**Hand-over after visit: open fibre laser cutter for sheet and tube**

The customer builds and sells machines to small metalworking shops. Those shops cut mostly sheet and send their tube work out. He wants an open fibre laser cutting machine that does both from one 1 kW source, about 150 a year. His buyers compare prices first, so this is a lower-middle-priced machine.

**Work**
- Sheet 3,000 x 1,500 mm, up to 700 kg on the table, loaded by hand or crane at under 950 mm height.
- Tube 3 m long and up to 80 kg: round 25 to 140 mm, square to 100 mm.
- Sheet axes 80 m/min, head height 30 m/min, tube feed 60 m/min, tube rotation 100 rpm.
- Cut features within 0.2 mm over 1 m.
- A person of 100 kg may step on the area behind the sheet.

**Place**
- Floor space 7.0 x 4.2 m, including everything that swings or travels. Cabinet, source, chiller and extractor stand elsewhere.
- Under 4.5 t in all, on an ordinary workshop floor that isn't level.
- Slag, sparks and metal dust all day. Scrap must come out at the operator's end, as the sides are often blocked.

**Connections**
- 380 V three-phase supply, through the separate cabinet.
- The fibre is one uncut length with a QBH plug. Where it moves, it may not bend tighter than 200 mm radius.
- Oxygen, nitrogen and cooling water arrive by hose. The extractor takes a 200 mm hose.

**Safety**
The buyer provides a closed laser room with a door interlock. The machine needs an emergency stop to ISO 13850 at the operator's place, and the head must not drop when power goes.

## Design

## What the brief fixes

The hard cases are a full sheet at 80 m/min, an 80 kg tube turning at 100 rpm, and one fibre that serves both. I estimate 330 kg for the moving gantry, 64 kg of it carriage and head, and 200 kg for the tube saddle with its tube. All three are to be weighed.

## One head for two jobs

**1. The tube lies beside the table, under an extended beam.** A 4.9 m tube bed behind a 5 m sheet bed breaks the 7 m limit. Laid across the front, it breaks the 4.2 m limit. A second gantry needs a second head and source. So the tube's axis runs parallel to the sheet bed, 1,560 mm left of its middle, and the beam overhangs the left rail.

The nozzle travels 2,400 mm across and 3,050 mm along. It passes the tube's axis by 70 mm, enough for a 100 mm square.

**2. The overhang sizes the beam.** With the carriage over the tube, 630 N acts 644 mm outside the foot's outer screws. The outer walls alone give I = 45 x 10⁶ mm⁴, so F·a²(L + a)/3EI = 0.07 mm with L = 1,972 mm. The height sensor corrects that.

The beam is a 250 mm wide 6063 extrusion with internal ribs, its rail pads and datum rib formed in the die. A welded steel box of 6 mm wall weighs about as much, but needs seats added and stress relief. About 470 m of profile a year justifies the die.

**3. The gantry is driven on both sides.** With only the right side driven, a 64 kg carriage 2.5 m away at 4 m/s² puts 640 N m of yaw on blocks 620 mm apart. Each side therefore has its own servo, reducer and rack.

## Speed over three metres

**4. Rack and pinion for the long axes.** A 32 mm ball screw over 3.3 m whirls near 500 rpm. With a 20 mm lead, 80 m/min needs 4,000 rpm. The pinion moves 200 mm a turn, so a 7:1 reducer needs 2,800 rpm from a 3,000 rpm motor. A 10:1 reducer would need 4,000.

| Axis | Drive | Rated output | Result |
|---|---|---|---|
| Gantry | 2 x 3.18 N m, 7:1 | 2 x 3.18 x 7 x 0.95 / 0.0318 = 1,330 N | 4 m/s² |
| Carriage | 2.4 N m, 7:1 | 500 N | 7.8 m/s² |
| Tube feed | 2.4 N m, 7:1 | 500 N | 2.5 m/s² with 80 kg |
| Head | 1.27 N m, 10 mm lead | about 700 N | 3,000 rpm at 30 m/min |

The head's screw can run back under load, so its motor has a brake.

**5. Rails and racks share ground edges.** Size 30 rails carry the gantry; size 25 rails carry carriage and saddle. A ground strip, or on the beam a ground rib, lies between rail and rack and locates both. Each rack drive sits on a slotted 15 mm plate that sets the tooth mesh. Three arcminutes of reducer play is 0.03 mm at the rack.

**6. Travel ends in rubber.** A switch trips 10 mm past the working range, then buffers act. The gantry holds ½ x 330 x 1.333² = 293 J, and drives still pushing at their peak add 3,990 N x 0.018 m = 72 J. Its two buffers take 330 J, provided the rails keep it square so that they share the load; for 365 J they must be larger. The loaded saddle holds 100 J, or 124 J with its drive pushing, against 130 J; its weight will settle that.

## Holding and turning the tube

**7. A driven chuck and a free-turning steady.** A four-jaw chuck rides on the saddle. A bought four-roller steady stands just behind the cut, and the tube turns it. A driven front chuck would need another motor synchronised with the first.

The 7:1 reducer and 3:1 gears give about 45 N m, at 2,100 motor rpm for 100 rpm. Fed fully forward, an uncut 80 kg tube has its centre 1,170 mm ahead of the steady's rollers, with the jaws 317 mm behind them. The jaws must then hold 785 x 1,170 / 317 = 2.9 kN. I provide no support ahead of the steady, so long heavy parts need one. A roller stand must carry the tube there, follow its underside as it turns (100/√2 - 50 = 21 mm up and down for a 100 mm square) and hold the cut part; its load, height and greatest turning speed are to be worked out.

**8. A cast-iron headstock carries both bearings and encloses the gears.** The front bearing's shoulder is bored to 87 mm, so the tool for the 85 mm rear seat passes through and both are bored in line. The front bearing is clamped and the rear one floats.

## Slag, smoke and scrap

**9. The table is five lift-out frames.** Fifty 3 mm slats stand in combs. Spread evenly, 700 kg puts 350 N on each comb: 11 MPa in the 50 x 6 mm section below its slots. Sloping strips keep slag off the cross tubes. Twelve ball transfers at the front stand level with the slat tips, within 1 mm.

**10. Extraction is in five zones.** One open duct under the whole table spreads the air over five times the area. Instead, each 650 mm zone has its own damper, under a steel roof that sheds slag.

**11. The scrap pans form a train.** Each wheeled pan is the floor of one zone. They hook together and roll out at the front. A single 3 m pan would be hard to handle.

The runners end 13 mm above the floor, and a pan on the floor has only 5 mm under it. Runners that reached under the pans would stop them on their way back. So they begin 4 mm outside the pans' floors, and a ramp of 20 mm plate at each front end leaves a 5 mm lip. The pans must meet the ramps within 3 mm sideways, or their wheel hubs strike the ends of the runners' upright walls.

## Fibre, hoses and cables

**12. Link stops protect the fibre.** It runs uncut through the gantry, carriage and head chains, whose links stop at about 200 mm radius. The bulkhead has a 50 mm opening for its plug, closed by a split grommet. Water and gas unions sit below the electrical sockets, so leaks drip clear. The tube feed chain carries no fibre and bends to 110 mm.

**13. There is a stop button at each end.** With one at the console only, the far end, 5 m away, would rely on the room's interlock, which can't help someone already inside. The second sits in the rear panel, 680 mm above the floor, in series with the first.

## Making 150 a year

- **Frames:** sawn S235 box section, MAG welded. The main frame is stress relieved before its rail seats go on; they are then ground. A cast bed would need a 5 m mould.
- **Covers, ducts and pans:** laser-cut and bent sheet, mostly 1.5 to 3 mm, needing no dedicated tools.
- **Beam feet:** 300 A356 sand castings a year, cored to 10 mm walls, with draft and machining stock. Die-casting tools wouldn't pay.
- **Headstock:** a cored sand casting, bored and milled.
- **Foot plates, carriage and saddle:** milled from 25 mm 6061 plate.
- **Spindle and gears:** C45, turned; bearing seats ground, teeth hobbed.
- **Bought:** guides, racks, servos, reducers, cutting head, chucks, chains, bellows, dampers, oil pumps and console joints.

## Assembly and service

1. Weld the main frame, finish its seats and set it on eight jack feet.
2. Screw on the side skirts, then tie on the tube bed, with six more feet. Fit saddle and spindle, align the steady and dowel it.
3. Fit the gantry rails, racks and foot plates. Lower the beam on its feet, square it, then ream and dowel.
4. Fit drives, carriage, Z unit and head.
5. Add bellows, pans, duct roofs, hoods and table.
6. Lay in chains, cables and fibre; fit the Z cover and console.

Slats and duct roofs lift out for renewal. The Z cover has a door, and two pumps oil the long axes.

## Check against the brief

| Target | Verdict |
|---|---|
| Sheet 3,000 x 1,500 | Met: 25 mm spare at each end, 20 mm at the right edge |
| Tube length and sections | Length met: about 3,300 mm between jaws and steady with the saddle fully back; the steady takes 20 to 160 mm, the chuck's grip on 140 mm to be tested |
| Speeds | Met on motor speed; the head axis has no reserve |
| Table 700 kg | Met for spread load; dropped sheets to be tested |
| Tube 80 kg | Missed for long parts, which lack support ahead of the steady; otherwise to be tested |
| 100 kg behind the sheet | Ribs suffice: 103 MPa, against a yield of 235 MPa, if one of 70 x 3 mm carries it all; the 2 mm sheet between them to be tested |
| Loading height | Met: 821 mm |
| Floor space | Machine about 6.2 x 3.7 m with console and chain sweep; missed with the longest tube parts, which stick out in front and make it 7.5 m, and with the whole pan train pulled out, about 9 m. Unhook the pans one by one and about 6.5 m will do; can the buyer spare 7.5 m for long tube parts? |
| Under 4.5 t | Estimated 3.5 to 3.9 t; to be weighed |
| Floor not level | The jack feet reach 17 mm lower than drawn; how uneven are the buyers' floors? Beyond that they need longer studs, and a raised frame needs packing under the pan ramps |
| Slag, sparks and dust | Fire-resistant bellows cover the long rails and the sheet axes' racks, their life to be tested; the tube feed rack lies bare and needs a cover |
| 0.2 mm over 1 m | To be tested |
| Fibre radius | Missed: about 190 mm if the gantry chain bends to its stops, and only about 170 mm in the fixed bends between the chains. In the gantry chain the fibre must lie on the outside of the bend, which gives 200 + 10 = 210 mm, and change sides after it to stay outside in the carriage chain; the fixed bends must be widened to at least 200 mm by moving the chain ends apart, as two of them share 387 mm of height and need 400 |
| Supply, gas, water, extractor | Met: separate cabinet, four hose unions, 200 mm outlet |
| Scrap at the front | Pans come out there, down two ramps and over a 5 mm lip; rolling them back loaded or empty to be tested, as their hooks give only 2 mm where the train passes the ramps |
| Emergency stop, head held | Buttons at both ends and brake provided; stop sequence to be tested |
| Price class | Not costed; parts and labour must be priced before release |

Weak spots, of which I accept all but the last two:
- About 390 mm of each tube, plus the gripped end, can't reach the nozzle.
- Thin tube must turn the steady's 36 kg disc (½ x 36 x (0.195² + 0.085²) = 0.8 kg m²), so it needs gentler acceleration.
- Opened for 160 mm tube, the steady passes only 4 mm under the Z cover.
- The rail seats have just 0.4 mm of grinding stock over 4.55 m, so they must be levelled carefully before welding. If a first frame doesn't grind clean, the seats need thicker plate.
- The aluminium beam grows 2,000 x 11 x 10⁻⁶ x 10 = 0.22 mm more than the steel bed for 10 °C, which loads the rails sideways. That force is to be worked out; if it is too much for the guide blocks, one foot must yield sideways.

## Faults still in the model

The model that follows still lacks the changes named here, under 6 and 7, in the table and in the last two weak spots. All of them hold up its release.

- The tube's cut has a chute but no extraction; the dampers serve only the sheet table. Its fume fills a closed room, so the chute needs a hood and damper on the extraction duct; the airflow is to be worked out.

design.py (build123d, millimetres) builds the pieces and their assembly, and ends with product, the parts list, where each made piece names the folder of its shop programs. Its other words: bodies: what moves as one, the first standing still; joins: how the copies of a body hold; joints: a tree, each at 0 in the pose drawn; loops: pins that close a linkage; couples: gears, screws, belts and cables; cables: drawn only; order: each copy with the way it comes from, and how far; show: about six seconds of the product at work; slings: cloth or cord fast to two bodies; carries: the load of its use; yearly: how many are made in a year; spec: the ratings, loads, sizes and flows of such a product; drives: what moves each axis; tools: tool points with their payload; tolerances: datums, sizes and fits that matter, by piece. Part 1 of 6:

FILE: design.py
"""Open fiber laser cutter for 3000 x 1500 sheet and 3 m tube.

x runs along the beam, y along the beds from the console end, z up from the floor. Pieces that occur once are
drawn about the datum of their unit: the beam's face, the nozzle's plane, the tube's centre line, the saddle's front.
"""
import math

from build123d import *


RIGHT, LEFT, BACK, FRONT, UP, DOWN = (1, 0, 0), (-1, 0, 0), (0, 1, 0), (0, -1, 0), (0, 0, 1), (0, 0, -1)
SIDES = (-1, 1)


def row(middle, pitch, count):
    return [middle + pitch * (k - (count - 1) / 2) for k in range(count)]


def grid(xs, ys, zs):
    xs, ys, zs = (v if isinstance(v, (list, tuple)) else [v] for v in (xs, ys, zs))
    return [(x, y, z) for x in xs for y in ys for z in zs]


def both(v):
    return [-v, v]


def shifted(spots, way, by):
    return [tuple(p + w * by for p, w in zip(spot, way)) for spot in spots]


# Threads (ISO 261) and clearance holes (ISO 273)
PITCH = {3: 0.5, 4: 0.7, 5: 0.8, 6: 1, 8: 1.25, 10: 1.5, 12: 1, 20: 2.5}
CLEAR = {3: 3.4, 4: 4.5, 5: 5.5, 6: 6.6, 8: 9, 10: 11}
COUNTERBORE = {4: (8, 3.5), 6: (11, 7), 8: (15, 9), 10: (18, 11)}
SPOT_FACE, SPOT_DEPTH = {8: 18}, 2
CLINCH_HOLE, GROMMET_HOLE, DOWEL, DOWEL_L, LEAD_IN = 6.4, 16, 8, 28, 0.5
THIN, SHEET, STRAP, GUARD, HEAVY = 1.5, 2, 3, 4, 8
PANEL_R, LONG_R, HEAVY_R = 6, 7, 12  # long panels and plate are air-bent over a wide die
PLATE = 25  # feet, carriage and saddle
DRAFT, POCKET_DRAFT, CAST_R, CAST_STOCK = 1, 1.5, 4, 3  # sand castings: outside, inside, fillets, and stock on machined faces
SEAT_T = 24.6
SHOULDER, RELIEF = 3, (3, 1)  # datum edges that rails and racks are pushed against, and the groove at a ground one's foot

# Profile rails by size: width, height, waist, hole pitch, screw, counterbore and its depth
RAIL = {15: (15, 15, 11, 60, 4, 7.5, 5.3), 25: (23, 22, 16.6, 60, 6, 11, 9), 30: (28, 26, 20.5, 80, 8, 14, 12)}
RAIL_BORE = {4: 4.5, 6: 7, 8: 9}  # screw holes of rails to DIN 645, and of the racks
# Their blocks: top above the seat, gap, width, length, steel length, hole square and thread depth
BLOCK = {15: (28, 4.3, 34, 61.4, 39.4, 26, 5), 25: (40, 5.5, 48, 84, 58, 35, 8), 30: (45, 6, 60, 97.4, 70, 40, 10)}
RACK_H, RACK_W, RACK_PITCH, RACK_HOLE = 24, 22, 125, 13  # module 2; width and holes from the pitch line
PINION_R = 31.83  # 30 helical teeth, 200 a turn
RATIO = 7  # planetary reducers
MESH_L, MESH_W, MESH_T, MESH_WASHER = 152, 106, 15, 4  # slotted plate that sets the mesh; it keeps the teeth 2 or more above the rack's seat
MESH_SLOTS = grid(both(64), both(34), 0)
NOSE_D, NOSE_L, REDUCER_L, SHAFT_D, SHAFT_END = 70, 36, 110, 22, -66
PINION_Z = (-78, -52, -38)  # face, back of the teeth and hub, from the reducer's flange
REDUCER_SCREWS = grid(both(45), both(45), 0)
SERVO_L, Y_SERVO_L, SERVO_SCREWS = 140, 165, grid(both(31.8), both(31.8), 0)  # 80 frame: pilot 70, bolt circle 90

# Past each end of a long axis come its limit switch and then its buffer
TRIP, BUFFER_GAP, BUFFER_STROKE, BUFFER_D, BUFFER_L = 10, 20, 16, 40, 35
OVERRUN = BUFFER_GAP + BUFFER_STROKE
Y_BUFFER_D, Y_BUFFER_L = 43, 38  # the gantry's are a size larger: they meet it 3 sooner, and end within the same overrun
STOP_L, STOP_T, STOP_EDGE, STOP_SCREWS = 80, 40, 12, both(22)
BUFFER_OFF, BUFFER_UP = 32, 24  # a buffer's axis from its stop's screws and sole
STRIKER_L, STRIKER_H, STRIKER_SCREWS = 50, 34, both(13)

# Central oiling: a metering block on each foot, the carriage and the saddle
METER_SCREWS, METER_L, METER_H, OIL_HOLE, OIL_PORT = grid(0, both(38), 0), 60, 20, 7, 9

# Main bed
BED_HALF, BED_END = 1100, 5000
BED_MID = BED_END / 2
FRAME_X, FRAME_W = 1000, 160
FRAME_IN, FRAME_OUT = FRAME_X - FRAME_W / 2, FRAME_X + FRAME_W / 2
Y_SEAT = 735
FRAME_TOP = Y_SEAT - SEAT_T
GIRDER_H, GIRDER_L = 200, 4960
GIRDER_LOW = FRAME_TOP - GIRDER_H
SILL_LOW, SILL_TOP = 15, 165
LEG_D, LEG_LOW, LEG_Y = 200, 3, row(BED_MID, 4760, 2)
ANCHOR_BOLTS = grid(FRAME_W / 2, (-45, -75), 28)  # for the shipping cleats
POST_PITCH = 780
POST_Y = row(BED_MID, POST_PITCH, 5)
CROSS = 100
STUB_L, STUB_D, STUB_H, STUB_Y, STUB_TOP = 480, 100, 150, 150, 160
JACK_Y, LUG, LUG_T, LUG_Z = row(BED_MID, 1240, 4), 100, 20, 75
JACK_X = FRAME_OUT + LUG / 2  # outside the skirts, where a spanner reaches them
SEAT_W, Y_SEAT_L = 130, 4550
LEDGE_D, LEDGE_H, LEDGE_Y = 200, 80, row(BED_MID, 4760, 2)
HOOD_TOP = FRAME_TOP + LEDGE_H + SHEET
HOOD_R, BROW_Y, BROW_LOW = 23, -12, 762
SKIRT_LOW, SKIRT_TOP, SKIRT_L, STRIP_TOP, STRIP_L = 150, 555, 4186, 675, 4480
SKIRT_Y = BED_MID - SKIRT_L / 2 - 1
CREASE = (-116, 527)
FASCIA_Y, FASCIA_KNEE, FASCIA_LOW = -90, 450, 157
LEFT_TAB, LEFT_TAB_LOW, RIGHT_TAB, RIGHT_TAB_LOW = (-1080, -760), 112, (470, 630), 57
SKIRT_SCREWS = grid(FRAME_OUT, row(0, POST_PITCH, 6), SKIRT_TOP + 18)
STRIP_SCREWS = grid(FRAME_OUT, row(0, POST_PITCH, 6), STRIP_TOP + 12)
BALLS = grid(row(0, 340, 6), both(65), 0)
HOOD_SCREWS = grid(row(0, 680, 3), 0, 0)

# Table and extraction
TABLE_HALF, TABLE_LOW, SLAT_TIP = 820, 690, 820
BAY, TABLE_MID = 650, 1965
BAY_Y, CROSS_Y = row(TABLE_MID, BAY, 5), row(TABLE_MID, BAY, 6)
SLAT_Y, SLAT_H, TOOTH, TOOTH_H = row(0, 54, 10), 85, 32, 24
COMB_X, COMB_H, COMB_T, COMB_L = row(0, 530, 4), 80, 6, 630
SHED_Z, SHED_SLOPE = 42, 35  # strips in the slat frames roof the cross tubes
DECK_Y, DECK_TOP, DECK_HALF = (CROSS_Y[-1] + 50, 4650), 790, 800
DECK_X, DECK_RIBS = row(0, 700, 3), row(0, 260, 7)
DUCT_HALF, DUCT_LOW, DUCT_TOP, DUCT_Y, OUTLET_D = 140, SILL_TOP + CROSS, 490, (CROSS_Y[0], 4900), 200
DUCT_Z = (DUCT_LOW + DUCT_TOP) / 2
DAMPER_SCREWS, ACTUATOR_Y, ACTUATOR_Z = [(0, s * 120, s * 50) for s in SIDES], (97, 135), (-40, 30)
RIDGE_Z, ROOF_HALF, ROOF_SLOPE, ROOF_L = 580, 240, 30, BAY - CROSS - 10
HOPPER_TOP, HOPPER_LOW, HOPPER_Y = (FRAME_IN, 545), (400, 275), [y - POST_PITCH / 2 for y in POST_Y]
ZONE_Y, WALL_Y, ZONE_LOW = row(TABLE_MID + 5, BAY, 5), row(TABLE_MID + 5, BAY, 6), 155
PAN_HALF, PAN_L, PAN_Z, RUNNER_Z, WHEEL_D, HAND_HOLD = 405, BAY - 4, 18, 13, 40, (80, 110)
PAN_H = ZONE_LOW - 4 - PAN_Z  # each pan is the floor of its zone
RUNNER_HALF, RUNNER_EDGE, RAMP_W = 2.5 * BAY + 10, PAN_HALF + 4, 20  # runners and ramps stay clear of the pans' floors
PAN_AXLES = grid(PAN_HALF, both(240), RUNNER_Z + WHEEL_D / 2 - PAN_Z)

# Gantry, y from the beam's face
BEAM_Y, Y_RANGE = 3020, (-2390, 660)
FOOT_X, FOOT_Y = (830, 1060), (-90, 640)
FOOT_LOW = Y_SEAT + BLOCK[30][0]
FOOT_TOP = FOOT_LOW + PLATE
Y_BLOCKS = (-35, 585)
Y_DRIVE, Y_SENSOR = (FRAME_IN - PINION_R, 550), (956, 520)  # the drives lift out behind the beam's tray
Y_METER, Y_OIL_HOLES = (970, 455, FOOT_TOP), [*grid(FRAME_X, (412, 510), FOOT_TOP), (FRAME_IN, 462, FOOT_TOP)]
BEAM_X, BEAM_D, BEAM_LOW, X_SEAT, BEAM_WALL, PAD = (THIN - 2000, 1150 - THIN), 250, 1000, 1190, 10, 4
FOOT_BOX_X, FOOT_BOX_Y, FOOT_WALL, FOOT_FLANGE = (834, 1024), (4, 390), 10, 13
FOOT_TOE, FOOT_HEEL = (963, -34), (943, 428)  # outer corners of the flange ahead of the box and behind it
FOOT_SLOPE = [(BEAM_D - 4, 976), (596, 900)]  # its back falls away under the beam's tray
FOOT_SCREWS = grid(1043, (22, 215, 340), FOOT_TOP) + grid((852, 945), -16, FOOT_TOP) + grid((852, 925), 410, FOOT_TOP)
FOOT_DOWELS = [(898, -16, FOOT_TOP), (888, 410, FOOT_TOP)]
BEAM_SCREWS = grid((872, 986), (40, 95, 155, 210), BEAM_LOW)
BEAM_DOWELS = [(872, 68, BEAM_LOW), (986, 182, BEAM_LOW)]
BEAM_EARTHS, BED_EARTH = grid(both(250), BEAM_D, 1172), (DECK_X[2], LEG_Y[1] + 25, SILL_TOP + CROSS)
BEAM_END_SCREWS = grid(0, (12, BEAM_D - 12), (BEAM_LOW + 13, X_SEAT - PAD - 13))
WIPER_SCREWS = grid((860, 950), FOOT_Y[0] + 28, FOOT_TOP)
FOOT_SKIRT_SCREWS = grid(FOOT_X[1], row(sum(FOOT_Y) / 2, 210, 4), FOOT_LOW + PLATE / 2)
END_TOP, END_R, END_FRONT = 1293, 40, -25
END_LEFT, END_RIGHT = (188, 330), (100, 275)  # width and rear edge of the end covers; the left stops just short of the carriage's overrun
TOWER = (1085, 80, END_TOP)
X_TRAY_X, X_TRAY_Z, X_TRAY_SCREWS = (-1800, 960), 1000, grid(row(-460, 500, 6), BEAM_D, 1038)
PUMP, PUMP_SCREWS = (880, 310, X_TRAY_Z + SHEET), grid(both(48), 0, 0)
JUNCTION_X = 560
DROP_Y, DROP_IN, DROP_OUT, DROP_LOW = 50, 1019, 1212, 612
DROP_SCREWS, DROP_FLAT_END, DROP_FLAT_LOW = grid(DROP_IN, (85, 160), (928, 972)), 190, 910

# Carriage, x from the nozzle
HEAD_X, X_RANGE = -790, (-840, 1560)  # the nozzle passes the tube's centre line by 70: across a 120 square
X_RAILS, X_BLOCKS, X_RACK = (40, 210), both(96), 107
CARRIAGE_HALF, CARRIAGE_Y = 138, (-15, 495)
CARRIAGE_LOW = X_SEAT + BLOCK[25][0]
CARRIAGE_TOP = CARRIAGE_LOW + PLATE
X_DRIVE, X_SENSOR = (0, X_RACK + PINION_R), (86, 74)
X_BUFFER_Y, CARRIAGE_EARTH = 132, (-10, 470, CARRIAGE_TOP)
X_METER, X_OIL_HOLES = (-70, 278, CARRIAGE_TOP), [*grid(both(30), X_RAILS, CARRIAGE_TOP), (-84, X_RACK, CARRIAGE_TOP)]
GUSSET_X, GUSSET_T = 48, 16
GUSSET_FEET, GUSSET_Z = (12, 66), (1300, 1350)
Z_RANGE, NOZZLE = (-250, 10), (0, -160, 955)
Z_BASE_Z, Z_HALF, Z_SEAT, CHANNEL_HALF, CHANNEL_Y = (970, 1458), 100, -60, 34, -28
Z_BASE_SCREWS = grid(both(GUSSET_X), CARRIAGE_Y[0], (CARRIAGE_LOW + PLATE / 2, *GUSSET_Z))
Z_RAIL_X, Z_RAIL_MID, Z_RAIL_L, Z_BLOCKS = 75, 1195, 440, (1265, 1365)
SCREW_Y, SCREW_Z, NUT_Z = -55, (1025, 1385), 1342  # ball screw 16 x 10
THRUST_TOP, THRUST_NIP = SCREW_Z[1] + 16, 0.6  # the pair is 15.5 to 16 wide and always stands proud, so the retainer preloads it
LOWER_SEAT_Z, UPPER_SEAT_Z = (SCREW_Z[0] - 20, SCREW_Z[0]), (SCREW_Z[1] - 5, THRUST_TOP - THRUST_NIP)
COUPLING_Z, COUPLING_SCREWS = SCREW_Z[1] + 33, grid(11, -4, (7, 30))
SEAT_SCREWS = grid(both(24), CHANNEL_Y, (SCREW_Z[0] - 10, SCREW_Z[1] + 5))
RETAINER_T, RETAINER_SCREWS = 6, grid(both(24), SCREW_Y - 6, UPPER_SEAT_Z[1])
NUT_SCREWS = grid(both(13.4), row(SCREW_Y, 26.8, 2), NUT_Z)  # DIN 69051 flange, bolt circle 38
Z_MOTOR_Z, Z_SERVO_L = Z_BASE_Z[1] + 12, 150
Z_SERVO_SCREWS = grid(both(24.75), both(24.75), 0)  # 60 frame: pilot 50, bolt circle 70
Z_PLATE_SCREWS = grid(both(52), -38, Z_BASE_Z[1])
Z_SENSOR = (-48, CARRIAGE_Y[0], 1385)
SLIDE_BACK = Z_SEAT - BLOCK[15][0]
Z_MARK = (Z_SENSOR[0], SLIDE_BACK, Z_SENSOR[2] - Z_RANGE[1])  # a steel screw head that the switch sees at the top of the stroke
SLIDE_FACE, SLIDE_Z = SLIDE_BACK - 15, (1160, 1400)
NUT_BLOCK_SCREWS = grid(both(22), SLIDE_BACK, NUT_Z - 28)
HEAD_SCREWS = grid(both(47), SLIDE_FACE, (1175, 1295))
HEAD_PORTS = grid(both(28), both(28), 403)  # from the nozzle: water, control, water, gas
MAST_SCREWS = grid((0, 40), SLIDE_FACE, 1382)
COVER_HALF, COVER_LOW, COVER_TOP, COVER_BACK, SEAM_Y = 142, 942, 1654, 500, -100
COVER_SCREWS = grid(112, (110, 280, 350), CARRIAGE_TOP)
BACK_SCREWS = grid(128, COVER_BACK - THIN, (1300, 1620))
CATCH, MAGNET_H = (COVER_HALF - THIN - 18, SEAM_Y - 1, 1200), 7
LID_SCREWS = grid(128, (0, 440), COVER_TOP)
DOOR_TOP, DOOR_R, DOOR_BROW, DOOR_CREASE, DOOR_CHIN, DOOR_HEEL = 1662, 18, -255, (-279, 1458), -258, -172
HINGE_Z, HINGE_OFF, HINGE_HOLE = (1040, 1510), 6, 16
HINGE_DROP, HINGE_FEET = 61, (-42, -26)  # a hinge bracket's screws in the Z base's side: below the hinge, and along y
HINGE_BRACKET_SCREWS = grid(-Z_HALF, HINGE_FEET, [z - HINGE_DROP for z in HINGE_Z])
BOARD_W, BOARD_H, BOARD_HOLES, STANDOFF = 90, 60, grid(both(40), both(25), 0), 8
BOARD_PLUGS = [(0, 18), *[(x, -16) for x in row(0, 17, 4)]]  # trunk, then four devices
BOARD_Z, VALVE, VALVE_SCREWS = 1330, (70, 440, CARRIAGE_TOP), grid(0, both(38), 0)

# Tube bed, x from the tube's centre line
TUBE_X, TUBE_Z = -1560, 705
WAY_X, WAY_W, WAY_H, WAY_Y, WAY_LOW, FEED_SEAT = 220, 100, 150, (400, 5290), 45, 470
WAY_MID, WAY_L = sum(WAY_Y) / 2, WAY_Y[1] - WAY_Y[0]
WAY_TOP, WAY_IN, WAY_OUT = FEED_SEAT - SEAT_T, WAY_X - WAY_W / 2, WAY_X + WAY_W / 2
WAY_POST_Y, WAY_JACK_Y, TIE_Y = row(WAY_MID, 958, 6), row(WAY_MID, 2050, 3), row(2850, 1650, 3)
TIE_BOLTS = grid(TUBE_X + WAY_X, both(25), SILL_TOP) + grid(-FRAME_OUT, both(25), 75)
TIE_DOWELS = [(x, 0, z) for x, _, z in TIE_BOLTS[::2]]
RUNG_TOP = 300
APRON_X, APRON_TOP = 310, 375
WAY_PUMP, WAY_OIL_HOLE = (0, WAY_POST_Y[-1], RUNG_TOP), (-APRON_X, 5120, 205)
APRON_SCREWS, BOSS_L = grid(APRON_X, WAY_POST_Y[1:], (187, 222)), APRON_X - THIN - WAY_OUT
BAND_Y, FILLER_Y, PEDESTAL_Y = (734, 5286), (400, 560), (580, 730)
BAND_SCREWS, FILLER_SCREWS = grid(WAY_OUT - 13, row(0, 880, 6), WAY_TOP), grid(WAY_OUT - 13, both(50), WAY_TOP)
TIP_SCREWS, WAY_EARTH = grid(both(28), 0, 430), (13 - WAY_OUT, 4990, WAY_TOP + THIN)
CHUTE_SCREWS = grid(both(100), WAY_POST_Y[0], RUNG_TOP)
STEADY_Y, STEADY_T, STEADY_BASE_T, DISC_Y, DISC_D, DISC_TURN = 680, 24.8, 14.6, 560, 390, -9  # 25 and 15 plate, ground
STEADY_FEET = grid(both(288), (635, 660), FEED_SEAT)
STEADY_DOWELS, STEADY_PILOT = grid(both(288), 718, FEED_SEAT), 225
STEADY_SCREWS = [(125 * math.cos(math.radians(a)), STEADY_Y, TUBE_Z + 125 * math.sin(math.radians(a))) for a in range(0, 360, 60)]

# Saddle, y from the front of its housing
SADDLE_Y, FEED_RANGE, SADDLE_HALF, SADDLE_L = 2990, (-1950, 1200), 270, 650
SADDLE_LOW = FEED_SEAT + BLOCK[25][0]
SADDLE_TOP = SADDLE_LOW + PLATE
FEED_BLOCKS, FEED_RACK = (48, 602), 120
FEED_DRIVE, FEED_SENSOR = (FEED_RACK - PINION_R, 400), (154, 300)
FEED_METER, FEED_OIL_HOLES = (0, 400, SADDLE_TOP), [*grid(both(WAY_X), (262, 280), SADDLE_TOP), (FEED_RACK, 312, SADDLE_TOP)]
STOCK_X, STOCK_FRONT, STOCK_BACK, STOCK_TOP = (-188, 116), 40, 165, TUBE_Z + 100  # the headstock's case
STOCK_EAR, STOCK_EAR_W = 20, 38
GEAR_ROOM = ((-174, 102), (STOCK_FRONT + 24, STOCK_BACK - 21))
STOCK_MID, STOCK_RIB = (STOCK_FRONT + STOCK_BACK) / 2, 32
STOCK_SCREWS = grid((STOCK_X[0] - 23, STOCK_X[1] + 23), row(STOCK_MID, 90, 2), SADDLE_TOP)
STOCK_DOWELS = [(x, STOCK_MID + s * 23, z) for s, (x, _, z) in zip(SIDES, STOCK_SCREWS[::2])]
STOCK_EYES = grid((STOCK_X[0] - 15, STOCK_X[1] + 15), STOCK_MID, (620, 750))  # in the ribs, for slinging and clamping
CASE_LID_SCREWS = grid((-160, -70, 90), (STOCK_FRONT + 12, STOCK_BACK - 10), STOCK_TOP)
BEARING_CAP_D, BEARING_SHOULDER, BEARING_NIP = 196, 87, 0.2  # the front bearing is clamped, the rear one floats
BEARING_CAP_SCREWS = [(88 * math.cos(math.radians(a)), 88 * math.sin(math.radians(a)), 0) for a in range(30, 360, 60)]
SPINDLE_D, SPINDLE_BORE, BEARING_D, BEARING_W, REAR_BEARING_D, REAR_BEARING_W = 60, 40, 95, 18, 85, 13  # bearings 6012 and 61912
SPINDLE_SEAT_D = SPINDLE_D - 0.02
MODULE, GEAR_TEETH, PINION_TEETH, BACKLASH, GEAR_Y, GEAR_W, GEAR_HUB = 2, 90, 30, 0.04, STOCK_BACK + PINION_Z[0], 26, 42
REAR_BEARING_Y = STOCK_BACK - REAR_BEARING_W
LONG_SPACER, SHORT_SPACER = GEAR_Y - STOCK_FRONT - BEARING_W, REAR_BEARING_Y - GEAR_Y - GEAR_HUB
GEAR_CENTRES = MODULE * (GEAR_TEETH + PINION_TEETH) / 2 - 0.08  # as set by the jack screw: 0.02 of backlash is left
MESH_JACK, MESH_TRAVEL = (STOCK_X[0], STOCK_BACK - 11, TUBE_Z), 2
GEAR_KEYWAY, PINION_KEYWAY = (12, 33.3), (6, 13.8)  # DIN 6885: width, and floor from the axis
INDEX_R = 66
FLANGE_Y, CHUCK_Y, CHUCK_D, CHUCK_L = -60, -85, 160, 65
FLANGE_SCREWS, CHUCK_SCREWS = grid(both(32.5), both(32.5), 0), [(71 * math.cos(k * math.tau / 3), 71 * math.sin(k * math.tau / 3), 0) for k in range(3)]  # GB/T 4346: spigot 130, three M8 on 142
HOUSING = [(SADDLE_HALF, 726), (236, 776), (246, 876), (190, 933)]  # inside of the faceted shell: skirt, shoulder, overhanging side, chamfer
HOUSING_SCREWS = grid(SADDLE_HALF, (40, 230, 420), SADDLE_LOW + 13)
ARM_SCREWS, ARM_TOP = grid((-180, -150), 632, SADDLE_TOP), 579

# Energy chains: pitch, height, width; then the pins at their fixed and moving ends
WIDE_CHAIN, SLIM_CHAIN = (80, 50, 100), (60, 44, 66)
ANCHOR_L, ANCHOR_HOLE = 70, 48
CHAIN_TURN, FIBER_TURN, SLIM_TURN = 42, 23.1, 17.2  # at each pin; the links of the Y, X and Z chains stop at a radius of 200, the least for the moving fiber
Y_TRAY_Z, Y_TRAY_Y, FEED_TRAY_Z, FEED_TRAY_Y = 190, (250, 4400), 165, (700, 5340)
Y_TRAY_SCREWS = grid(BED_HALF, POST_Y, (Y_TRAY_Z + 25, Y_TRAY_Z + 70))
FEED_TRAY_TIP = (-APRON_X, FEED_TRAY_Y[0] + 40, FEED_TRAY_Z + 55)
Y_CHAIN = ((1160, 2000, Y_TRAY_Z + 28), (1160, BEAM_Y - 30, DROP_LOW + 29))
X_CHAIN = ((-660, BEAM_Y + 420, X_TRAY_Z + 28), (HEAD_X - 150, BEAM_Y + 420, 1430))
FEED_CHAIN = ((TUBE_X - 378, 2900, FEED_TRAY_Z + 28), (TUBE_X - 378, SADDLE_Y + 445, ARM_TOP - HEAVY - 26))
Z_CHAIN = ((20, 330, 1620), (20, -165, 1620))
Z_ARCH_LINKS, Z_ARCH_TURN = 17, 17
POST_FACE = Z_CHAIN[0][1] - SLIM_CHAIN[1] / 2 - 1
POST_SCREWS = grid(row(Z_CHAIN[0][0], 70, 2), POST_FACE - 28, CARRIAGE_TOP)
CHAIN_NOTCH = row(X_CHAIN[1][2], WIDE_CHAIN[1] + 12, 2)
PERCH_SCREWS = grid(X_CHAIN[1][0] - HEAD_X + 108, row(X_CHAIN[1][1] - BEAM_Y, 60, 2), CARRIAGE_TOP)
SOCKET_SCREWS = grid(both(42), 0, 0)
# The Y tray's bulkhead from below: the fiber's way, two water and two gas unions, then sockets for signals, encoders and power (two)
FIBER_WAY, FIBER_WAY_D = (Y_CHAIN[0][0], Y_TRAY_Y[1], Y_TRAY_Z + 45), 50
UNIONS = grid(row(Y_CHAIN[0][0], 50, 2), Y_TRAY_Y[1], (Y_TRAY_Z + 90, Y_TRAY_Z + 130))
Y_SOCKETS = grid(Y_CHAIN[0][0], Y_TRAY_Y[1], row(Y_TRAY_Z + 265, 56, 4))

# Bellows: width, height, and the far ends of each pair
Y_BELLOWS, Y_BELLOWS_X, Y_BELLOWS_ENDS = (210, 69), 952, (270, 4730)
X_BELLOWS = (244, 64)
FEED_BELLOWS, FEED_BELLOWS_ENDS = (110, 64), (775, 5245)
FOLD, FOLD_OPEN = 22, 36  # a fold's depth, and how far it may open; it shuts to 2.3
DOG_H, DOG_L = 10, 52
BRACKET_SCREWS = grid(both(15), -25, 0)
Y_FRAME_SCREWS, X_FRAME_SCREWS, FEED_FRAME_SCREWS = grid(row(0, 70, 3), 0, 57.5), grid(row(0, 50, 3), 0, 48), grid(row(0, 32, 3), 0, 48)

# Console
PIVOT, ARM_Z, ARM_L, ARM_TUBE, ARM_TURN, CONSOLE_TURN = (805, -10), 112, 380, 70, 20, -45
ARM_PLAY, FLOOR_T, RAIL_T = 0.5, 6, 5
ARM_SOCKET, ARM_SOCKET_R, ARM_TUBE_R = ARM_TUBE / 2 + ARM_PLAY + 6, 8, 6
# A set screw in one corner of each socket presses the tube against the two far walls
SOCKET_CORNER, TUBE_CORNER = (math.sqrt(2) * (half - r) + r for half, r in ((ARM_SOCKET, ARM_SOCKET_R), (ARM_TUBE / 2, ARM_TUBE_R)))
LYING_CORNER, UPRIGHT_CORNER = (tuple(Vector(way).normalized()) for way in ((-1, 0, 1), (1, 1, 0)))
CONSOLE_SOCKET = (PIVOT[0], BED_END - SHEET, 340)
REAR_STOP = (PIVOT[0], BED_END, 680)
JOINT_SCREWS = grid(row(PIVOT[0], 96, 2), STUB_Y - STUB_D / 2, row(ARM_Z, 40, 2))
CONSOLE_HALF, CONSOLE_LOW, SHELF_TOP, SHELF_Y, SHELF_R = 235, 872, 955, (-200, 60), 20
PANEL_LEAN, PANEL_H, PANEL_D = 30, 440, 74
SCREEN_W, SCREEN_H, SCREEN_Z = 310, 270, 255
MONITOR_RAILS, BACK_RAILS, RAIL_SCREWS = row(SCREEN_Z, 320, 2), (-20, 380), both(160)
BUTTON_Z, STOP_X, KEY_X, BUTTON_X = 62, -160, -92, row(16, 54, 3)
CONSOLE_BOARD, KEYBOARD_HOLE = (160, THIN, BUTTON_Z + BOARD_PLUGS[1][1]), (120, 40, SHELF_TOP)
SWIVEL_SCREWS = grid(both(45), both(45), CONSOLE_LOW)


def run(ends, travel, pitch, spare=0):
    """Middle and length of a rail or rack that serves these ends over the travel, in whole pitches."""
    low, high = ends[0] + travel[0], ends[1] + travel[1]
    return (low + high) / 2, pitch * math.ceil((high - low + spare) / pitch)


def rail_holes(size, middle, length):
    return row(middle, RAIL[size][3], int((length - 20) // RAIL[size][3]) + 1)


def rack_holes(middle, length):
    return row(middle, RACK_PITCH, length // RACK_PITCH)


def stop_places(middle, length):
    return row(middle, length + 2 * (BUFFER_GAP + BUFFER_L) + STOP_L, 2)


def stop_holes(middle, length):
    return [place + v for place in stop_places(middle, length) for v in STOP_SCREWS]


def striker_places(ends):
    """A striker hangs flush with each end of the moving plate."""
    return [end - s * STRIKER_L / 2 for s, end in zip(SIDES, ends)]


def striker_holes(ends):
    return [place + v for place in striker_places(ends) for v in STRIKER_SCREWS]


def dog_places(sensor, travel):
    return [sensor + end + s * (TRIP + DOG_L / 2) for s, end in zip(SIDES, travel)]


def dog_holes(sensor, travel):
    return [middle + v for middle in dog_places(sensor, travel) for v in both(18)]


Y_SWEEP = run([BEAM_Y + y for y in FOOT_Y], Y_RANGE, 1)
X_SWEEP = run(row(HEAD_X, 2 * CARRIAGE_HALF, 2), X_RANGE, 1)
FEED_SWEEP = run((SADDLE_Y, SADDLE_Y + SADDLE_L), FEED_RANGE, 1)
Y_RAIL_RUN, X_RAIL_RUN, FEED_RAIL_RUN = ((middle, length + 2 * OVERRUN) for middle, length in (Y_SWEEP, X_SWEEP, FEED_SWEEP))
Y_RACK_RUN = run([BEAM_Y + Y_DRIVE[1]] * 2, Y_RANGE, RACK_PITCH, 2 * OVERRUN + 20)
X_RACK_RUN = run([HEAD_X] * 2, X_RANGE, RACK_PITCH, 2 * OVERRUN + 20)
FEED_RACK_RUN = run([SADDLE_Y + FEED_DRIVE[1]] * 2, FEED_RANGE, RACK_PITCH, 2 * OVERRUN + 20)
# Each datum strip or rib lies between a rack's back and a rail's side
Y_DATUM = (FRAME_IN + RACK_W, FRAME_X - RAIL[30][0] / 2)
FEED_DATUM = (FEED_RACK + RACK_W, WAY_X - RAIL[25][0] / 2)
X_DATUM = (X_RAILS[0] + RAIL[25][0] / 2, X_RACK - RACK_W)

STEEL, DC01, C45, STAINLESS = "mild steel S235", "steel DC01", "steel C45", "stainless steel 304"
ALLOY, PROFILE, ALLOY_SHEET, CAST_ALLOY = "aluminium 6061-T6", "aluminium 6063-T6", "aluminium 5052-H32", "aluminium A356"
WHITE, RED, GREY, BLACK, SLATE = "#dcdde0 paint", "#d0121c paint", "#4a494b paint", "#15191b paint", "#262e38 paint"
BRIGHT, ANODISED, BLACK_ANODISED = "bright steel", "anodised aluminium", "#1b1d20 anodised aluminium"

# ---------------------------------------------------------------- features

ADD, CUT, KEEP = Mode.ADD, Mode.SUBTRACT, Mode.INTERSECT
STANDING = (Align.CENTER, Align.CENTER, Align.MIN)
ACROSS = {"x": (Plane.YZ, RIGHT), "y": (Plane.XZ, BACK), "z": (Plane.XY, UP)}
PIECES = {}


def at(spot, way=UP, along=None):
    """A place whose z points that way, and whose x points along."""
    return Plane(spot, x_dir=along, z_dir=way).location


def block(xs, ys, zs, mode=ADD):
    with Locations(tuple(sum(v) / 2 for v in (xs, ys, zs))):
        Box(*(abs(v[1] - v[0]) for v in (xs, ys, zs)), mode=mode)


def rods(d, spots, way, length, mode=ADD):
    with Locations(*[at(spot, way) for spot in spots]):
        Cylinder(d / 2, length, align=STANDING, mode=mode)


def holes(d, spots, way, depth):
    rods(d, spots, way, depth, CUT)


def blind(thread, spots, way, depth):
    """Tapped holes, drilled three pitches deeper than their thread."""
    holes(thread, spots, way, depth)
    holes(round(thread - PITCH[thread] + 0.01, 1), spots, way, depth + 3 * PITCH[thread])


def sunk(screw, spots, way, depth):
    holes(CLEAR[screw], spots, way, depth)
    holes(COUNTERBORE[screw][0], spots, way, COUNTERBORE[screw][1])


def spot_faced(screw, spots, way, grip):
    """Holes through a cast flange, with a flat for the head at the far end."""
    holes(CLEAR[screw], spots, way, grip)
    holes(SPOT_FACE[screw], shifted(spots, way, grip), way, SPOT_DEPTH + CAST_R)


def seat(d, spot, way, depth):
    """A bored seat with its lead-in."""
    holes(d, [spot], way, depth)
    with Locations(at(spot, way)):
        Cone(d / 2 + LEAD_IN, d / 2, LEAD_IN, align=STANDING, mode=CUT)


def outline(corners):
    """A sketch through corners (u, v) or (u, v, radius)."""
    points = [c[:2] for c in corners]
    area = sum(a[0] * b[1] - a[1] * b[0] for a, b in zip(points, points[1:] + points[:1]))
    with BuildSketch(mode=Mode.PRIVATE) as sketch:
        Polygon(*(points if area > 0 else points[::-1]), align=None)
        for u, v, radius in (c for c in corners if len(c) == 3):
            fillet(sketch.vertices().sort_by_distance((u, v, 0))[0], radius)
    return sketch.sketch


def prism(shape, axis, span, mode=ADD):
    """Extrudes a sketch or a list of corners along x (drawn in y, z), y (in x, z) or z (in x, y)."""
    plane, way = ACROSS[axis]
    sketch = outline(shape) if isinstance(shape, list) else shape
    extrude(Pos(Vector(way) * min(span)) * (plane * sketch), abs(span[1] - span[0]), dir=way, mode=mode)


def drafted(corners, z, height, angle=DRAFT):
    """A cast form that narrows from its outline at z; a negative height goes down."""
    extrude(Pos(0, 0, z) * outline(corners), height, taper=angle)


def roots(part, z):
    """The inside corners where walls rise from a flange's top at z."""
    rising = [face for face in part.faces() if face.bounding_box().max.Z > z + CAST_R]
    return [edge for face in rising for edge in face.edges() if all(abs(v.Z - z) < 0.01 for v in edge.vertices())]


def rectangle(us, vs, radius):
    return [(us[0], vs[0], radius), (us[1], vs[0], radius), (us[1], vs[1], radius), (us[0], vs[1], radius)]


def symmetric(half):
    return half + [(-c[0], *c[1:]) for c in half[::-1]]


def in_bend(x, z, radius):
    """Corners of an end panel that stands 0.5 clear of a bend for the weld's root, from the wall at x round to the roof at z."""
    return [(x, z - radius - 3), (x - 0.5, z - radius - 1), (x - 0.5, z - 0.5, radius - 0.5), (x - radius - 1, z - 0.5), (x - radius - 3, z)]


def folded(line, t, axis, span):
    """Sheet of thickness t on the left of a line; a bend's inner radius is t, or the corner's third number."""
    ways = [(Vector(*b[:2]) - Vector(*a[:2])).normalized() for a, b in zip(line, line[1:])]
    near, far = [], []
    for corner, a, b in zip(line, ways[:1] + ways, ways + ways[-1:]):
        inner, turn = corner[2] if len(corner) == 3 else t, a.cross(b).Z
        other = Vector(*corner[:2]) + Vector(UP).cross(a + b) * (t / (1 + a.dot(b)))
        radii = [(), ()] if abs(turn) < 1e-9 else [(inner,), (inner + t,)][:: -1 if turn > 0 else 1]
        near.append((*corner[:2], *radii[0]))
        far.append((other.X, other.Y, *radii[1]))
    prism(near + far[::-1], axis, span)


def turned(profile, mode=ADD):
    """Revolves corners (diameter, z) about z."""
    revolve(Plane.XZ * outline([(c[0] / 2, *c[1:]) for c in profile]), Axis.Z, mode=mode)


def ring(outer, inner, zs, mode=ADD):
    turned([(inner, zs[0]), (outer, zs[0]), (outer, zs[1]), (inner, zs[1])], mode)


def hollow_section(w, h, wall, axis, length):
    prism(rectangle(both(w / 2), both(h / 2), 1.5 * wall), axis, both(length / 2))
    prism(rectangle(both(w / 2 - wall), both(h / 2 - wall), 0.5 * wall), axis, both(length / 2), CUT)


def hexagon(flats):
    return [(flats / math.sqrt(3) * math.cos(k * math.pi / 3), flats / math.sqrt(3) * math.sin(k * math.pi / 3)) for k in range(6)]


def gear_outline(teeth):
    """Involute teeth, 20 degrees, the first one on +x."""
    pitch = MODULE * teeth / 2
    base, root, tip = pitch * math.cos(math.radians(20)), pitch - 1.25 * MODULE, pitch + MODULE
    involute = lambda r: math.tan(math.acos(min(base / r, 1))) - math.acos(min(base / r, 1))
    half = lambda r: (math.pi * MODULE / 2 - BACKLASH) / (2 * pitch) + involute(pitch) - involute(r)
    spot = lambda r, k, s: (r * math.cos(math.tau * k / teeth + s * half(r)), r * math.sin(math.tau * k / teeth + s * half(r)))
    radii = [root + (tip - root) * k / 5 for k in range(6)]
    with BuildLine(mode=Mode.PRIVATE) as tooth:
        Spline(*[spot(r, 0, -1) for r in radii])
        ThreePointArc(spot(tip, 0, -1), spot(tip, 0, 0), spot(tip, 0, 1))
        Spline(*[spot(r, 0, 1) for r in radii[::-1]])
        Line(spot(root, 0, 1), spot(root, 1, -1))
    return Face(Wire([edge.rotate(Axis.Z, 360 * k / teeth) for k in range(teeth) for edge in tooth.edges()]))


def threads(d, spots, way, depth, male=False, pitch=None):
    return [{"male": male, "d": d, "pitch": pitch or PITCH[d], "from": a, "to": b} for a, b in zip(spots, shifted(spots, way, depth))]


def listed(entry):
    def enter(make):
        folder = make.__name__.removeprefix("make_")
        PIECES[folder.replace("_", " ").capitalize()] = entry if "bought" in entry else {"folder": folder, **entry}
        return make
    return enter


def made(material, finish):
    return listed({"material": material, "finish": finish})


def bought(name, material=None, finish=None, grams=None, threads=None):
    return listed({k: v for k, v in dict(bought=name, material=material, finish=finish, grams=grams, threads=threads).items() if v})


# ---------------------------------------------------------------- main frame

@made(STEEL, BLACK)
def make_girder():
    with BuildPart() as part:
        hollow_section(FRAME_W, GIRDER_H, 8, "y", GIRDER_L)
        holes(5, [(FRAME_W / 2, y, z - GIRDER_LOW - GIRDER_H / 2) for _, y, z in SKIRT_SCREWS + STRIP_SCREWS], LEFT, 8)
    return part.part


SILL_DOWELS = grid(-FRAME_W / 2, [tie - BED_MID for tie in TIE_Y], TIE_DOWELS[1][2] - (SILL_TOP + SILL_LOW) / 2)


@made(STEEL, BLACK)
def make_sill():
    with BuildPart() as part:
        hollow_section(FRAME_W, SILL_TOP - SILL_LOW, 6, "y", LEG_Y[1] - LEG_Y[0] - LEG_D)
        holes(6, [(x + FRAME_X, tie + y - BED_MID, z - (SILL_TOP + SILL_LOW) / 2) for tie in TIE_Y for x, y, z in TIE_BOLTS[2:]], RIGHT, 6)
        holes(DOWEL, SILL_DOWELS, RIGHT, 6)
    return part.part


@made(STEEL, BLACK)
def make_leg():
    with BuildPart() as part:
        hollow_section(FRAME_W, LEG_D, 10, "z", GIRDER_LOW - LEG_LOW)
        holes(10, shifted(ANCHOR_BOLTS, DOWN, (GIRDER_LOW + LEG_LOW) / 2), LEFT, 10)
    return part.part


@made(STEEL, BLACK)
def make_post():
    with BuildPart() as part:
        hollow_section(140, 140, 6, "z", GIRDER_LOW - SILL_TOP)
        holes(9, [(0, -70, 0)], BACK, 6)  # vent for welding
    return part.part


@made(STEEL, BLACK)
def make_cross_tube():
    with BuildPart() as part:
        hollow_section(CROSS, CROSS, 5, "x", 2 * FRAME_IN)
        holes(5, grid(DECK_X, 25, CROSS / 2), DOWN, 5)  # deck screws, and vents for welding
    return part.part


@made(STEEL, GREY)
def make_fascia_bearer():
    """Runs forward from the console's stub; the fascia's right tab closes its end."""
    with BuildPart() as part:
        hollow_section(RIGHT_TAB[1] - RIGHT_TAB[0], FASCIA_LOW - RIGHT_TAB_LOW, 4, "y", STUB_Y - STUB_D / 2 - FASCIA_Y - SHEET)
    return part.part


@made(STEEL, GREY)
def make_console_stub():
    with BuildPart() as part:
        hollow_section(STUB_D, STUB_H, 8, "x", STUB_L)
        holes(8, [(x - FRAME_IN + STUB_L / 2, -STUB_D / 2, z - STUB_TOP + STUB_H / 2) for x, _, z in JOINT_SCREWS], BACK, 8)
    return part.part


@made(STEEL, BLACK)
def make_ledge_tube():
    with BuildPart() as part:
        hollow_section(LEDGE_D, LEDGE_H, 6, "x", 2 * FRAME_OUT - 40)
        holes(8, shifted(BALLS, UP, LEDGE_H / 2), DOWN, 6)
        holes(5, shifted(HOOD_SCREWS, UP, LEDGE_H / 2), DOWN, 6)
    return part.part


@made(STEEL, BLACK)
def make_jack_lug():
    with BuildPart() as part:
        block(both(LUG / 2), both(LUG / 2), (0, LUG_T))
        holes(20, [(0, 0, LUG_T)], DOWN, LUG_T)
    return part.part


def y_seat():
    """Carries rail and rack; x from the rack's pitch line."""
    block((0, SEAT_W), row(BED_MID, Y_SEAT_L, 2), both(SEAT_T / 2))
    top, rail = SEAT_T / 2, FRAME_X - FRAME_IN
    holes(8, grid(rail, rail_holes(30, *Y_RAIL_RUN), top), DOWN, SEAT_T)
    holes(6, grid(RACK_HOLE, rack_holes(*Y_RACK_RUN), top), DOWN, SEAT_T)
    blind(10, grid(0, stop_holes(*Y_SWEEP), top - STOP_EDGE), RIGHT, 20)
    holes(5, grid(row(Y_BELLOWS_X - FRAME_IN, 30, 2), (Y_BELLOWS_ENDS[0] - 25, Y_BELLOWS_ENDS[1] + 25), top), DOWN, SEAT_T)
    holes(4, grid(Y_SENSOR[0] - FRAME_IN, dog_holes(BEAM_Y + Y_SENSOR[1], Y_RANGE), top), DOWN, SEAT_T)


@made(STEEL, BLACK)
def make_right_rail_seat():
    with BuildPart() as part:
        y_seat()
    return part.part


@made(STEEL, BLACK)
def make_left_rail_seat():
    with BuildPart() as part:
        y_seat()
        mirror(about=Plane.YZ, mode=Mode.REPLACE)
    return part.part


def datum_strip(sides, middle, length, dog_x, dog_ys):
    """Plug welded to a seat; its edges are ground with the seat, in one setting."""
    block(sides, row(middle, length, 2), both(SHOULDER / 2))
    holes(12, grid(sides[1] - 12, row(middle, 250, length // 250), SHOULDER / 2), DOWN, SHOULDER)
    holes(CLEAR[4], grid(dog_x, dog_ys, SHOULDER / 2), DOWN, SHOULDER)


@made(STEEL, BLACK)
def make_y_datum_strip():
    with BuildPart() as part:
        datum_strip(Y_DATUM, *Y_RAIL_RUN, Y_SENSOR[0], dog_holes(BEAM_Y + Y_SENSOR[1], Y_RANGE))
    return part.part


@made(STEEL, BLACK)
def make_feed_datum_strip():
    with BuildPart() as part:
        datum_strip(FEED_DATUM, *FEED_RAIL_RUN, FEED_SENSOR[0], dog_holes(SADDLE_Y + FEED_SENSOR[1], FEED_RANGE))
    return part.part


@made(STEEL, "blackened steel")
def make_end_stop():
    with BuildPart() as part:
        prism(rectangle((-STOP_EDGE, BUFFER_OFF + BUFFER_D / 2), both(STOP_L / 2), 2), "z", (0, STOP_T))
        sunk(10, grid(0, STOP_SCREWS, STOP_T), DOWN, STOP_T)
        for s in SIDES:  # either end takes the buffer
            blind(8, [(BUFFER_OFF, s * STOP_L / 2, BUFFER_UP)], (0, -s, 0), 20)
    return part.part


@made(ALLOY, BLACK_ANODISED)
def make_striker():
    with BuildPart() as part:
        prism(rectangle(both(18), both(STRIKER_L / 2), 2), "z", (0, STRIKER_H))
        sunk(8, grid(0, STRIKER_SCREWS, STRIKER_H), DOWN, STRIKER_H)
    return part.part


@made(STEEL, "blackened steel")
def make_switch_dog():
    with BuildPart() as part:
        block(both(6), both(DOG_L / 2), (0, DOG_H))
        holes(CLEAR[4], grid(0, both(18), DOG_H), DOWN, DOG_H)
        holes(8, grid(0, both(18), DOG_H), DOWN, 4.5)
    return part.part


def bellows_bracket(width, height):
    folded([(0, height), (0, 0), (-40, 0)][::-1], STRAP, "x", both(25))
    block(both(width / 2), (-STRAP, 0), (14, height))
    holes(CLEAR[5], BRACKET_SCREWS, UP, STRAP)


def bellows_frame(width, height, screws, passes):
    block(both(width / 2), (0, SHEET), (SHOULDER + DOG_H + 4, height))
    for x, w, h in passes:
        block(row(x, w, 2), (0, SHEET), (0, h), CUT)
    holes(CLEAR[4], screws, BACK, SHEET)


@made(STEEL, BLACK)
def make_y_bellows_bracket():
    with BuildPart() as part:
        bellows_bracket(*Y_BELLOWS)
    return part.part


@made(DC01, BLACK)
def make_y_bellows_frame():
    with BuildPart() as part:
        bellows_frame(*Y_BELLOWS, Y_FRAME_SCREWS, [(FRAME_X - Y_BELLOWS_X, 32, 28), (FRAME_IN + RACK_W / 2 - Y_BELLOWS_X, 30, 27), (FRAME_IN - BUFFER_UP - Y_BELLOWS_X, 48, 43)])
    return part.part


# ---------------------------------------------------------------- table and extraction

@made(STEEL, "#3d434b steel")
def make_slat():
    with BuildPart() as part:
        tips = row(0, TOOTH, 2 * TABLE_HALF // TOOTH)
        edge = [c for x in tips for c in ((x - TOOTH / 2, -TOOTH_H), (x - 1, 0), (x + 1, 0))]
        end = tips[-1] + TOOTH / 2
        prism([(-end, -SLAT_H), *edge, (end, -TOOTH_H), (end, -SLAT_H)], "y", both(STRAP / 2))
        with Locations(*grid(COMB_X, 0, -SLAT_H)):  # notches keep the slat from wandering
            Box(COMB_T + 1, STRAP, 10, mode=CUT)
    return part.part


@made(STEEL, "#2b3036 steel")
def make_comb_bar():
    with BuildPart() as part:
        heel = COMB_L / 2 - SHED_Z / math.tan(math.radians(SHED_SLOPE))
        prism(symmetric([(heel, 0), (COMB_L / 2, SHED_Z), (COMB_L / 2, COMB_H)]), "x", both(COMB_T / 2))
        with Locations(*grid(0, SLAT_Y, SLAT_TIP - SLAT_H + 5 - TABLE_LOW)):
            Box(COMB_T, STRAP + 1.5, COMB_H, align=STANDING, mode=CUT)
    return part.part


@made(STEEL, "#2b3036 steel")
def make_table_bar():
    with BuildPart() as part:
        block(both(TABLE_HALF), both(4), (0, COMB_H))
    return part.part


@made(STEEL, "#2b3036 steel")
def make_slag_strip():
    """Slopes away from a table bar and keeps beam and slag off the cross tube."""
    with BuildPart() as part:
        block(both(COMB_X[-1] + COMB_T / 2), (3, 63), (-STRAP, 0))
    return part.part


@made(STEEL, BLACK)
def make_table_cleat():
    """Its notch takes the ends of two table bars, with 1 of play each way."""
    with BuildPart() as part:
        prism(rectangle((-14, 20), both(30), 3), "z", (0, 15))
        block((-14, 1), both(11), (0, 15), CUT)
    return part.part


@made(DC01, WHITE)
def make_rear_deck():
    with BuildPart() as part:
        front, back = DECK_Y
        folded([(front - 42, TABLE_LOW), (front, TABLE_LOW, PANEL_R), (front, DECK_TOP, PANEL_R), (back, DECK_TOP, PANEL_R), (back, TABLE_LOW, PANEL_R), (back + 42, TABLE_LOW)], SHEET, "x", both(DECK_HALF))
        holes(CLEAR[6], grid(DECK_X, (front - 25, back + 25), TABLE_LOW), UP, SHEET)
    return part.part


@made(STEEL, WHITE)
def make_deck_rib():
    with BuildPart() as part:
        half = (DECK_Y[1] - DECK_Y[0]) / 2
        prism(symmetric([(half, -70), (half, -10), (half - 10, 0)]), "x", both(STRAP / 2))
    return part.part


@made(DC01, BLACK)
def make_hopper_side():
    """One length hangs between each two posts."""
    with BuildPart() as part:
        folded([(HOPPER_LOW[0], ZONE_LOW), HOPPER_LOW, HOPPER_TOP, (FRAME_IN, HOPPER_TOP[1] + 35)], SHEET, "y", both(POST_PITCH / 2 - 0.5))
        for y in both(POST_PITCH / 2):  # its skirt clears the low cross tubes
            block((0, FRAME_IN), row(y, CROSS + 4, 2), (ZONE_LOW, DUCT_LOW + 1), CUT)
    return part.part


@made(DC01, BLACK)
def make_zone_wall():
    with BuildPart() as part:
        top, (x0, z0), (x1, z1) = TABLE_LOW - CROSS, HOPPER_LOW, HOPPER_TOP
        round_duct = [(DUCT_HALF + 1, DUCT_TOP), (DUCT_HALF + 1, z0), (DUCT_HALF + 11, z0), (DUCT_HALF + 11, ZONE_LOW)]
        prism(symmetric([*round_duct, (x0 - 3, ZONE_LOW), (x0 - 3, z0 + 3), (x1 - 6, z1 + 1), (x1 - 6, top)]), "y", both(SHEET / 2))
        block((DUCT_HALF, DUCT_HALF + 38), both(SHEET / 2), (DUCT_LOW, z0), CUT)  # the dampers' leads pass here
    return part.part


@made(DC01, BLACK)
def make_zone_filler():
    """Shuts a zone wall under the duct."""
    with BuildPart() as part:
        block(both(DUCT_HALF + 30), (0, SHEET), (ZONE_LOW, DUCT_LOW))
    return part.part


def under_roof(x):
    return x, RIDGE_Z - abs(x) * math.tan(math.radians(ROOF_SLOPE))


@made(STEEL, "#2b3036 steel")
def make_duct_roof():
    """Sheds slag into the pan and shields duct, damper and leads; it lifts out for renewal."""
    with BuildPart() as part:
        folded([under_roof(x) for x in row(0, ROOF_HALF, 3)], STRAP, "y", both(ROOF_L / 2))
    return part.part


@made(STEEL, "#2b3036 steel")
def make_roof_gable():
    with BuildPart() as part:
        inner, outer = DUCT_HALF + 1, DUCT_HALF + 30
        prism(symmetric([(inner, DUCT_TOP), (inner, DUCT_TOP - 35), (outer, DUCT_TOP - 35), under_roof(outer), under_roof(8)]), "y", both(STRAP / 2))
    return part.part

@made(DC01, BLACK)
def make_duct_floor():
    with BuildPart() as part:
        block(both(DUCT_HALF + 10), (DUCT_Y[0] - 10, DUCT_Y[1] + 10), (DUCT_LOW, DUCT_LOW + SHEET))
    return part.part


def duct_channel(ys):
    folded(symmetric([(DUCT_HALF, DUCT_LOW + SHEET), (DUCT_HALF, DUCT_TOP, 10)]), SHEET, "y", ys)


@made(DC01, BLACK)
def make_fume_duct():
    """One length for each zone, with its damper's window."""
    with BuildPart() as part:
        duct_channel(both(BAY / 2))
        prism(rectangle(both(95), row(DUCT_Z, 110, 2), 10), "x", (0, DUCT_HALF), CUT)
        holes(CLINCH_HOLE, [(DUCT_HALF, v, DUCT_Z + w) for _, v, w in DAMPER_SCREWS], LEFT, SHEET)
    return part.part


@made(DC01, BLACK)
def make_duct_tail():
    with BuildPart() as part:
        duct_channel((CROSS_Y[-1], DUCT_Y[1]))
    return part.part


@made(DC01, BLACK)
def make_duct_front():
    with BuildPart() as part:
        block(both(DUCT_HALF + 6), (-SHEET, 0), (DUCT_LOW + SHEET, DUCT_TOP + 6))
    return part.part


@made(DC01, BLACK)
def make_duct_back():
    with BuildPart() as part:
        block(both(DUCT_HALF + 6), (0, SHEET), (DUCT_LOW + SHEET, DUCT_TOP + 6))
        holes(OUTLET_D - 2 * SHEET, [(0, 0, DUCT_Z)], BACK, SHEET)
    return part.part


@made(STEEL, BLACK)
def make_fume_outlet():
    with BuildPart() as part:
        ring(OUTLET_D, OUTLET_D - 2 * SHEET, (0, 160))  # takes a 200 hose
    return part.part


@made(STEEL, BLACK)
def make_pan_runner():
    with BuildPart() as part:
        x, low = PAN_HALF + 30, RUNNER_Z - STRAP
        folded([(RUNNER_EDGE, low), (x, low, PANEL_R), (x, SILL_TOP, PANEL_R), (x - 32, SILL_TOP)], STRAP, "y", both(RUNNER_HALF))
    return part.part


@made(STEEL, BLACK)
def make_pan_ramp():
    """Its heel is welded under a runner's front end; y from that end."""
    with BuildPart() as part:
        low = RUNNER_Z - STRAP
        prism([(40, LEG_LOW), (40, low), (0, low), (0, RUNNER_Z), (-90, LEG_LOW + 2), (-90, LEG_LOW)], "x", both(RAMP_W / 2))
    return part.part


@made(DC01, BLACK)
def make_scrap_pan():
    with BuildPart() as part:
        folded(symmetric([(-PAN_HALF, PAN_H), (-PAN_HALF, 0, 3)]), THIN, "y", both(PAN_L / 2 - 6))
        folded(symmetric([(-PAN_L / 2, PAN_H), (-PAN_L / 2, 0, 3)]), THIN, "x", both(PAN_HALF - 6))
        prism(rectangle(both(55), HAND_HOLD, 14), "y", (-PAN_L / 2, 0), CUT)
        holes(CLEAR[8], PAN_AXLES, LEFT, 2 * PAN_HALF)
    return part.part


@made(STEEL, BLACK)
def make_pan_hook():
    """Drops into the next pan's hand hold, so that the pans roll out as one train."""
    with BuildPart() as part:
        prism([(0, -30), (3, -30), (3, 2), (8, 2), (8, -7), (24, -7, 3), (24, 17, 3), (0, 17)], "x", both(GUARD / 2))
    return part.part


@made(STEEL, BLACK)
def make_pan_handle():
    with BuildPart() as part:
        folded(symmetric([(-300, 0), (-300, -330)]), STRAP, "z", (PAN_H - 35, PAN_H - 5))
    return part.part


# ---------------------------------------------------------------- covers of the main bed

def hood(cheek):
    folded(symmetric([(BED_HALF, SKIRT_LOW), (BED_HALF, HOOD_TOP, HOOD_R)]), SHEET, "y", (min(c[0] for c in cheek), max(c[0] for c in cheek)))
    prism(cheek, "x", both(BED_HALF), KEEP)


@made(DC01, WHITE)
def make_front_hood():
    with BuildPart() as part:
        hood([(-45, SKIRT_LOW), (SKIRT_Y, SKIRT_LOW), (SKIRT_Y, SKIRT_TOP), (384, SKIRT_TOP), (268, 722, 120), (228, BROW_LOW), (228, HOOD_TOP), (BROW_Y, HOOD_TOP), (BROW_Y, BROW_LOW), CREASE])
        holes(CLEAR[10], [(x, LEDGE_Y[0] + y, HOOD_TOP) for x, y, _ in BALLS], DOWN, SHEET)
    return part.part


@made(DC01, WHITE)
def make_brow():
    with BuildPart() as part:
        prism(symmetric([(BED_HALF - SHEET, BROW_LOW), *in_bend(BED_HALF - SHEET, HOOD_TOP - SHEET, HOOD_R)]), "y", (BROW_Y, BROW_Y + SHEET))
    return part.part


@made(DC01, GREY)
def make_fascia():
    with BuildPart() as part:
        half = BED_HALF - SHEET
        folded([(BROW_Y + 1, BROW_LOW - 0.5), (CREASE[0] + 2, CREASE[1], PANEL_R), (FASCIA_Y, FASCIA_KNEE, PANEL_R), (FASCIA_Y, FASCIA_LOW)], SHEET, "x", both(half))
        for s in SIDES:  # reliefs for the side returns
            block((s * (half - 7), s * half), (FASCIA_Y, FASCIA_Y + SHEET), (FASCIA_LOW, FASCIA_KNEE - 40), CUT)
        folded(symmetric([(-half, FASCIA_Y + 70), (-half, FASCIA_Y)]), SHEET, "z", (FASCIA_LOW, FASCIA_KNEE - 44))
        for xs, low in ((LEFT_TAB, LEFT_TAB_LOW), (RIGHT_TAB, RIGHT_TAB_LOW)):
            prism(rectangle(xs, (low, FASCIA_LOW + 20), 3), "y", (FASCIA_Y, FASCIA_Y + SHEET))
    return part.part


@made(STAINLESS, "brushed stainless steel")
def make_ledge_plate():
    with BuildPart() as part:
        prism(rectangle(both(BED_HALF - 40), (-115, 105), 5), "z", (0, THIN))
        holes(CLEAR[8], BALLS, UP, THIN)
    return part.part


@made(DC01, WHITE)
def make_rear_hood():
    with BuildPart() as part:
        front = BED_END - SKIRT_Y
        hood([(front, SKIRT_LOW), (BED_END, SKIRT_LOW), (BED_END, HOOD_TOP), (4772, HOOD_TOP), (4772, BROW_LOW), (front + 22, SKIRT_TOP), (front, SKIRT_TOP)])
        holes(CLEAR[6], [(x, LEDGE_Y[1], HOOD_TOP) for x, _, _ in HOOD_SCREWS], DOWN, SHEET)
    return part.part


def socket_window(spot, t):
    x, y, z = spot
    prism(rectangle(row(x, 62, 2), row(z, 38, 2), 2), "y", (y, y + t), CUT)
    holes(CLEAR[5], [(x + u, y, z) for u, _, _ in SOCKET_SCREWS], BACK, t)
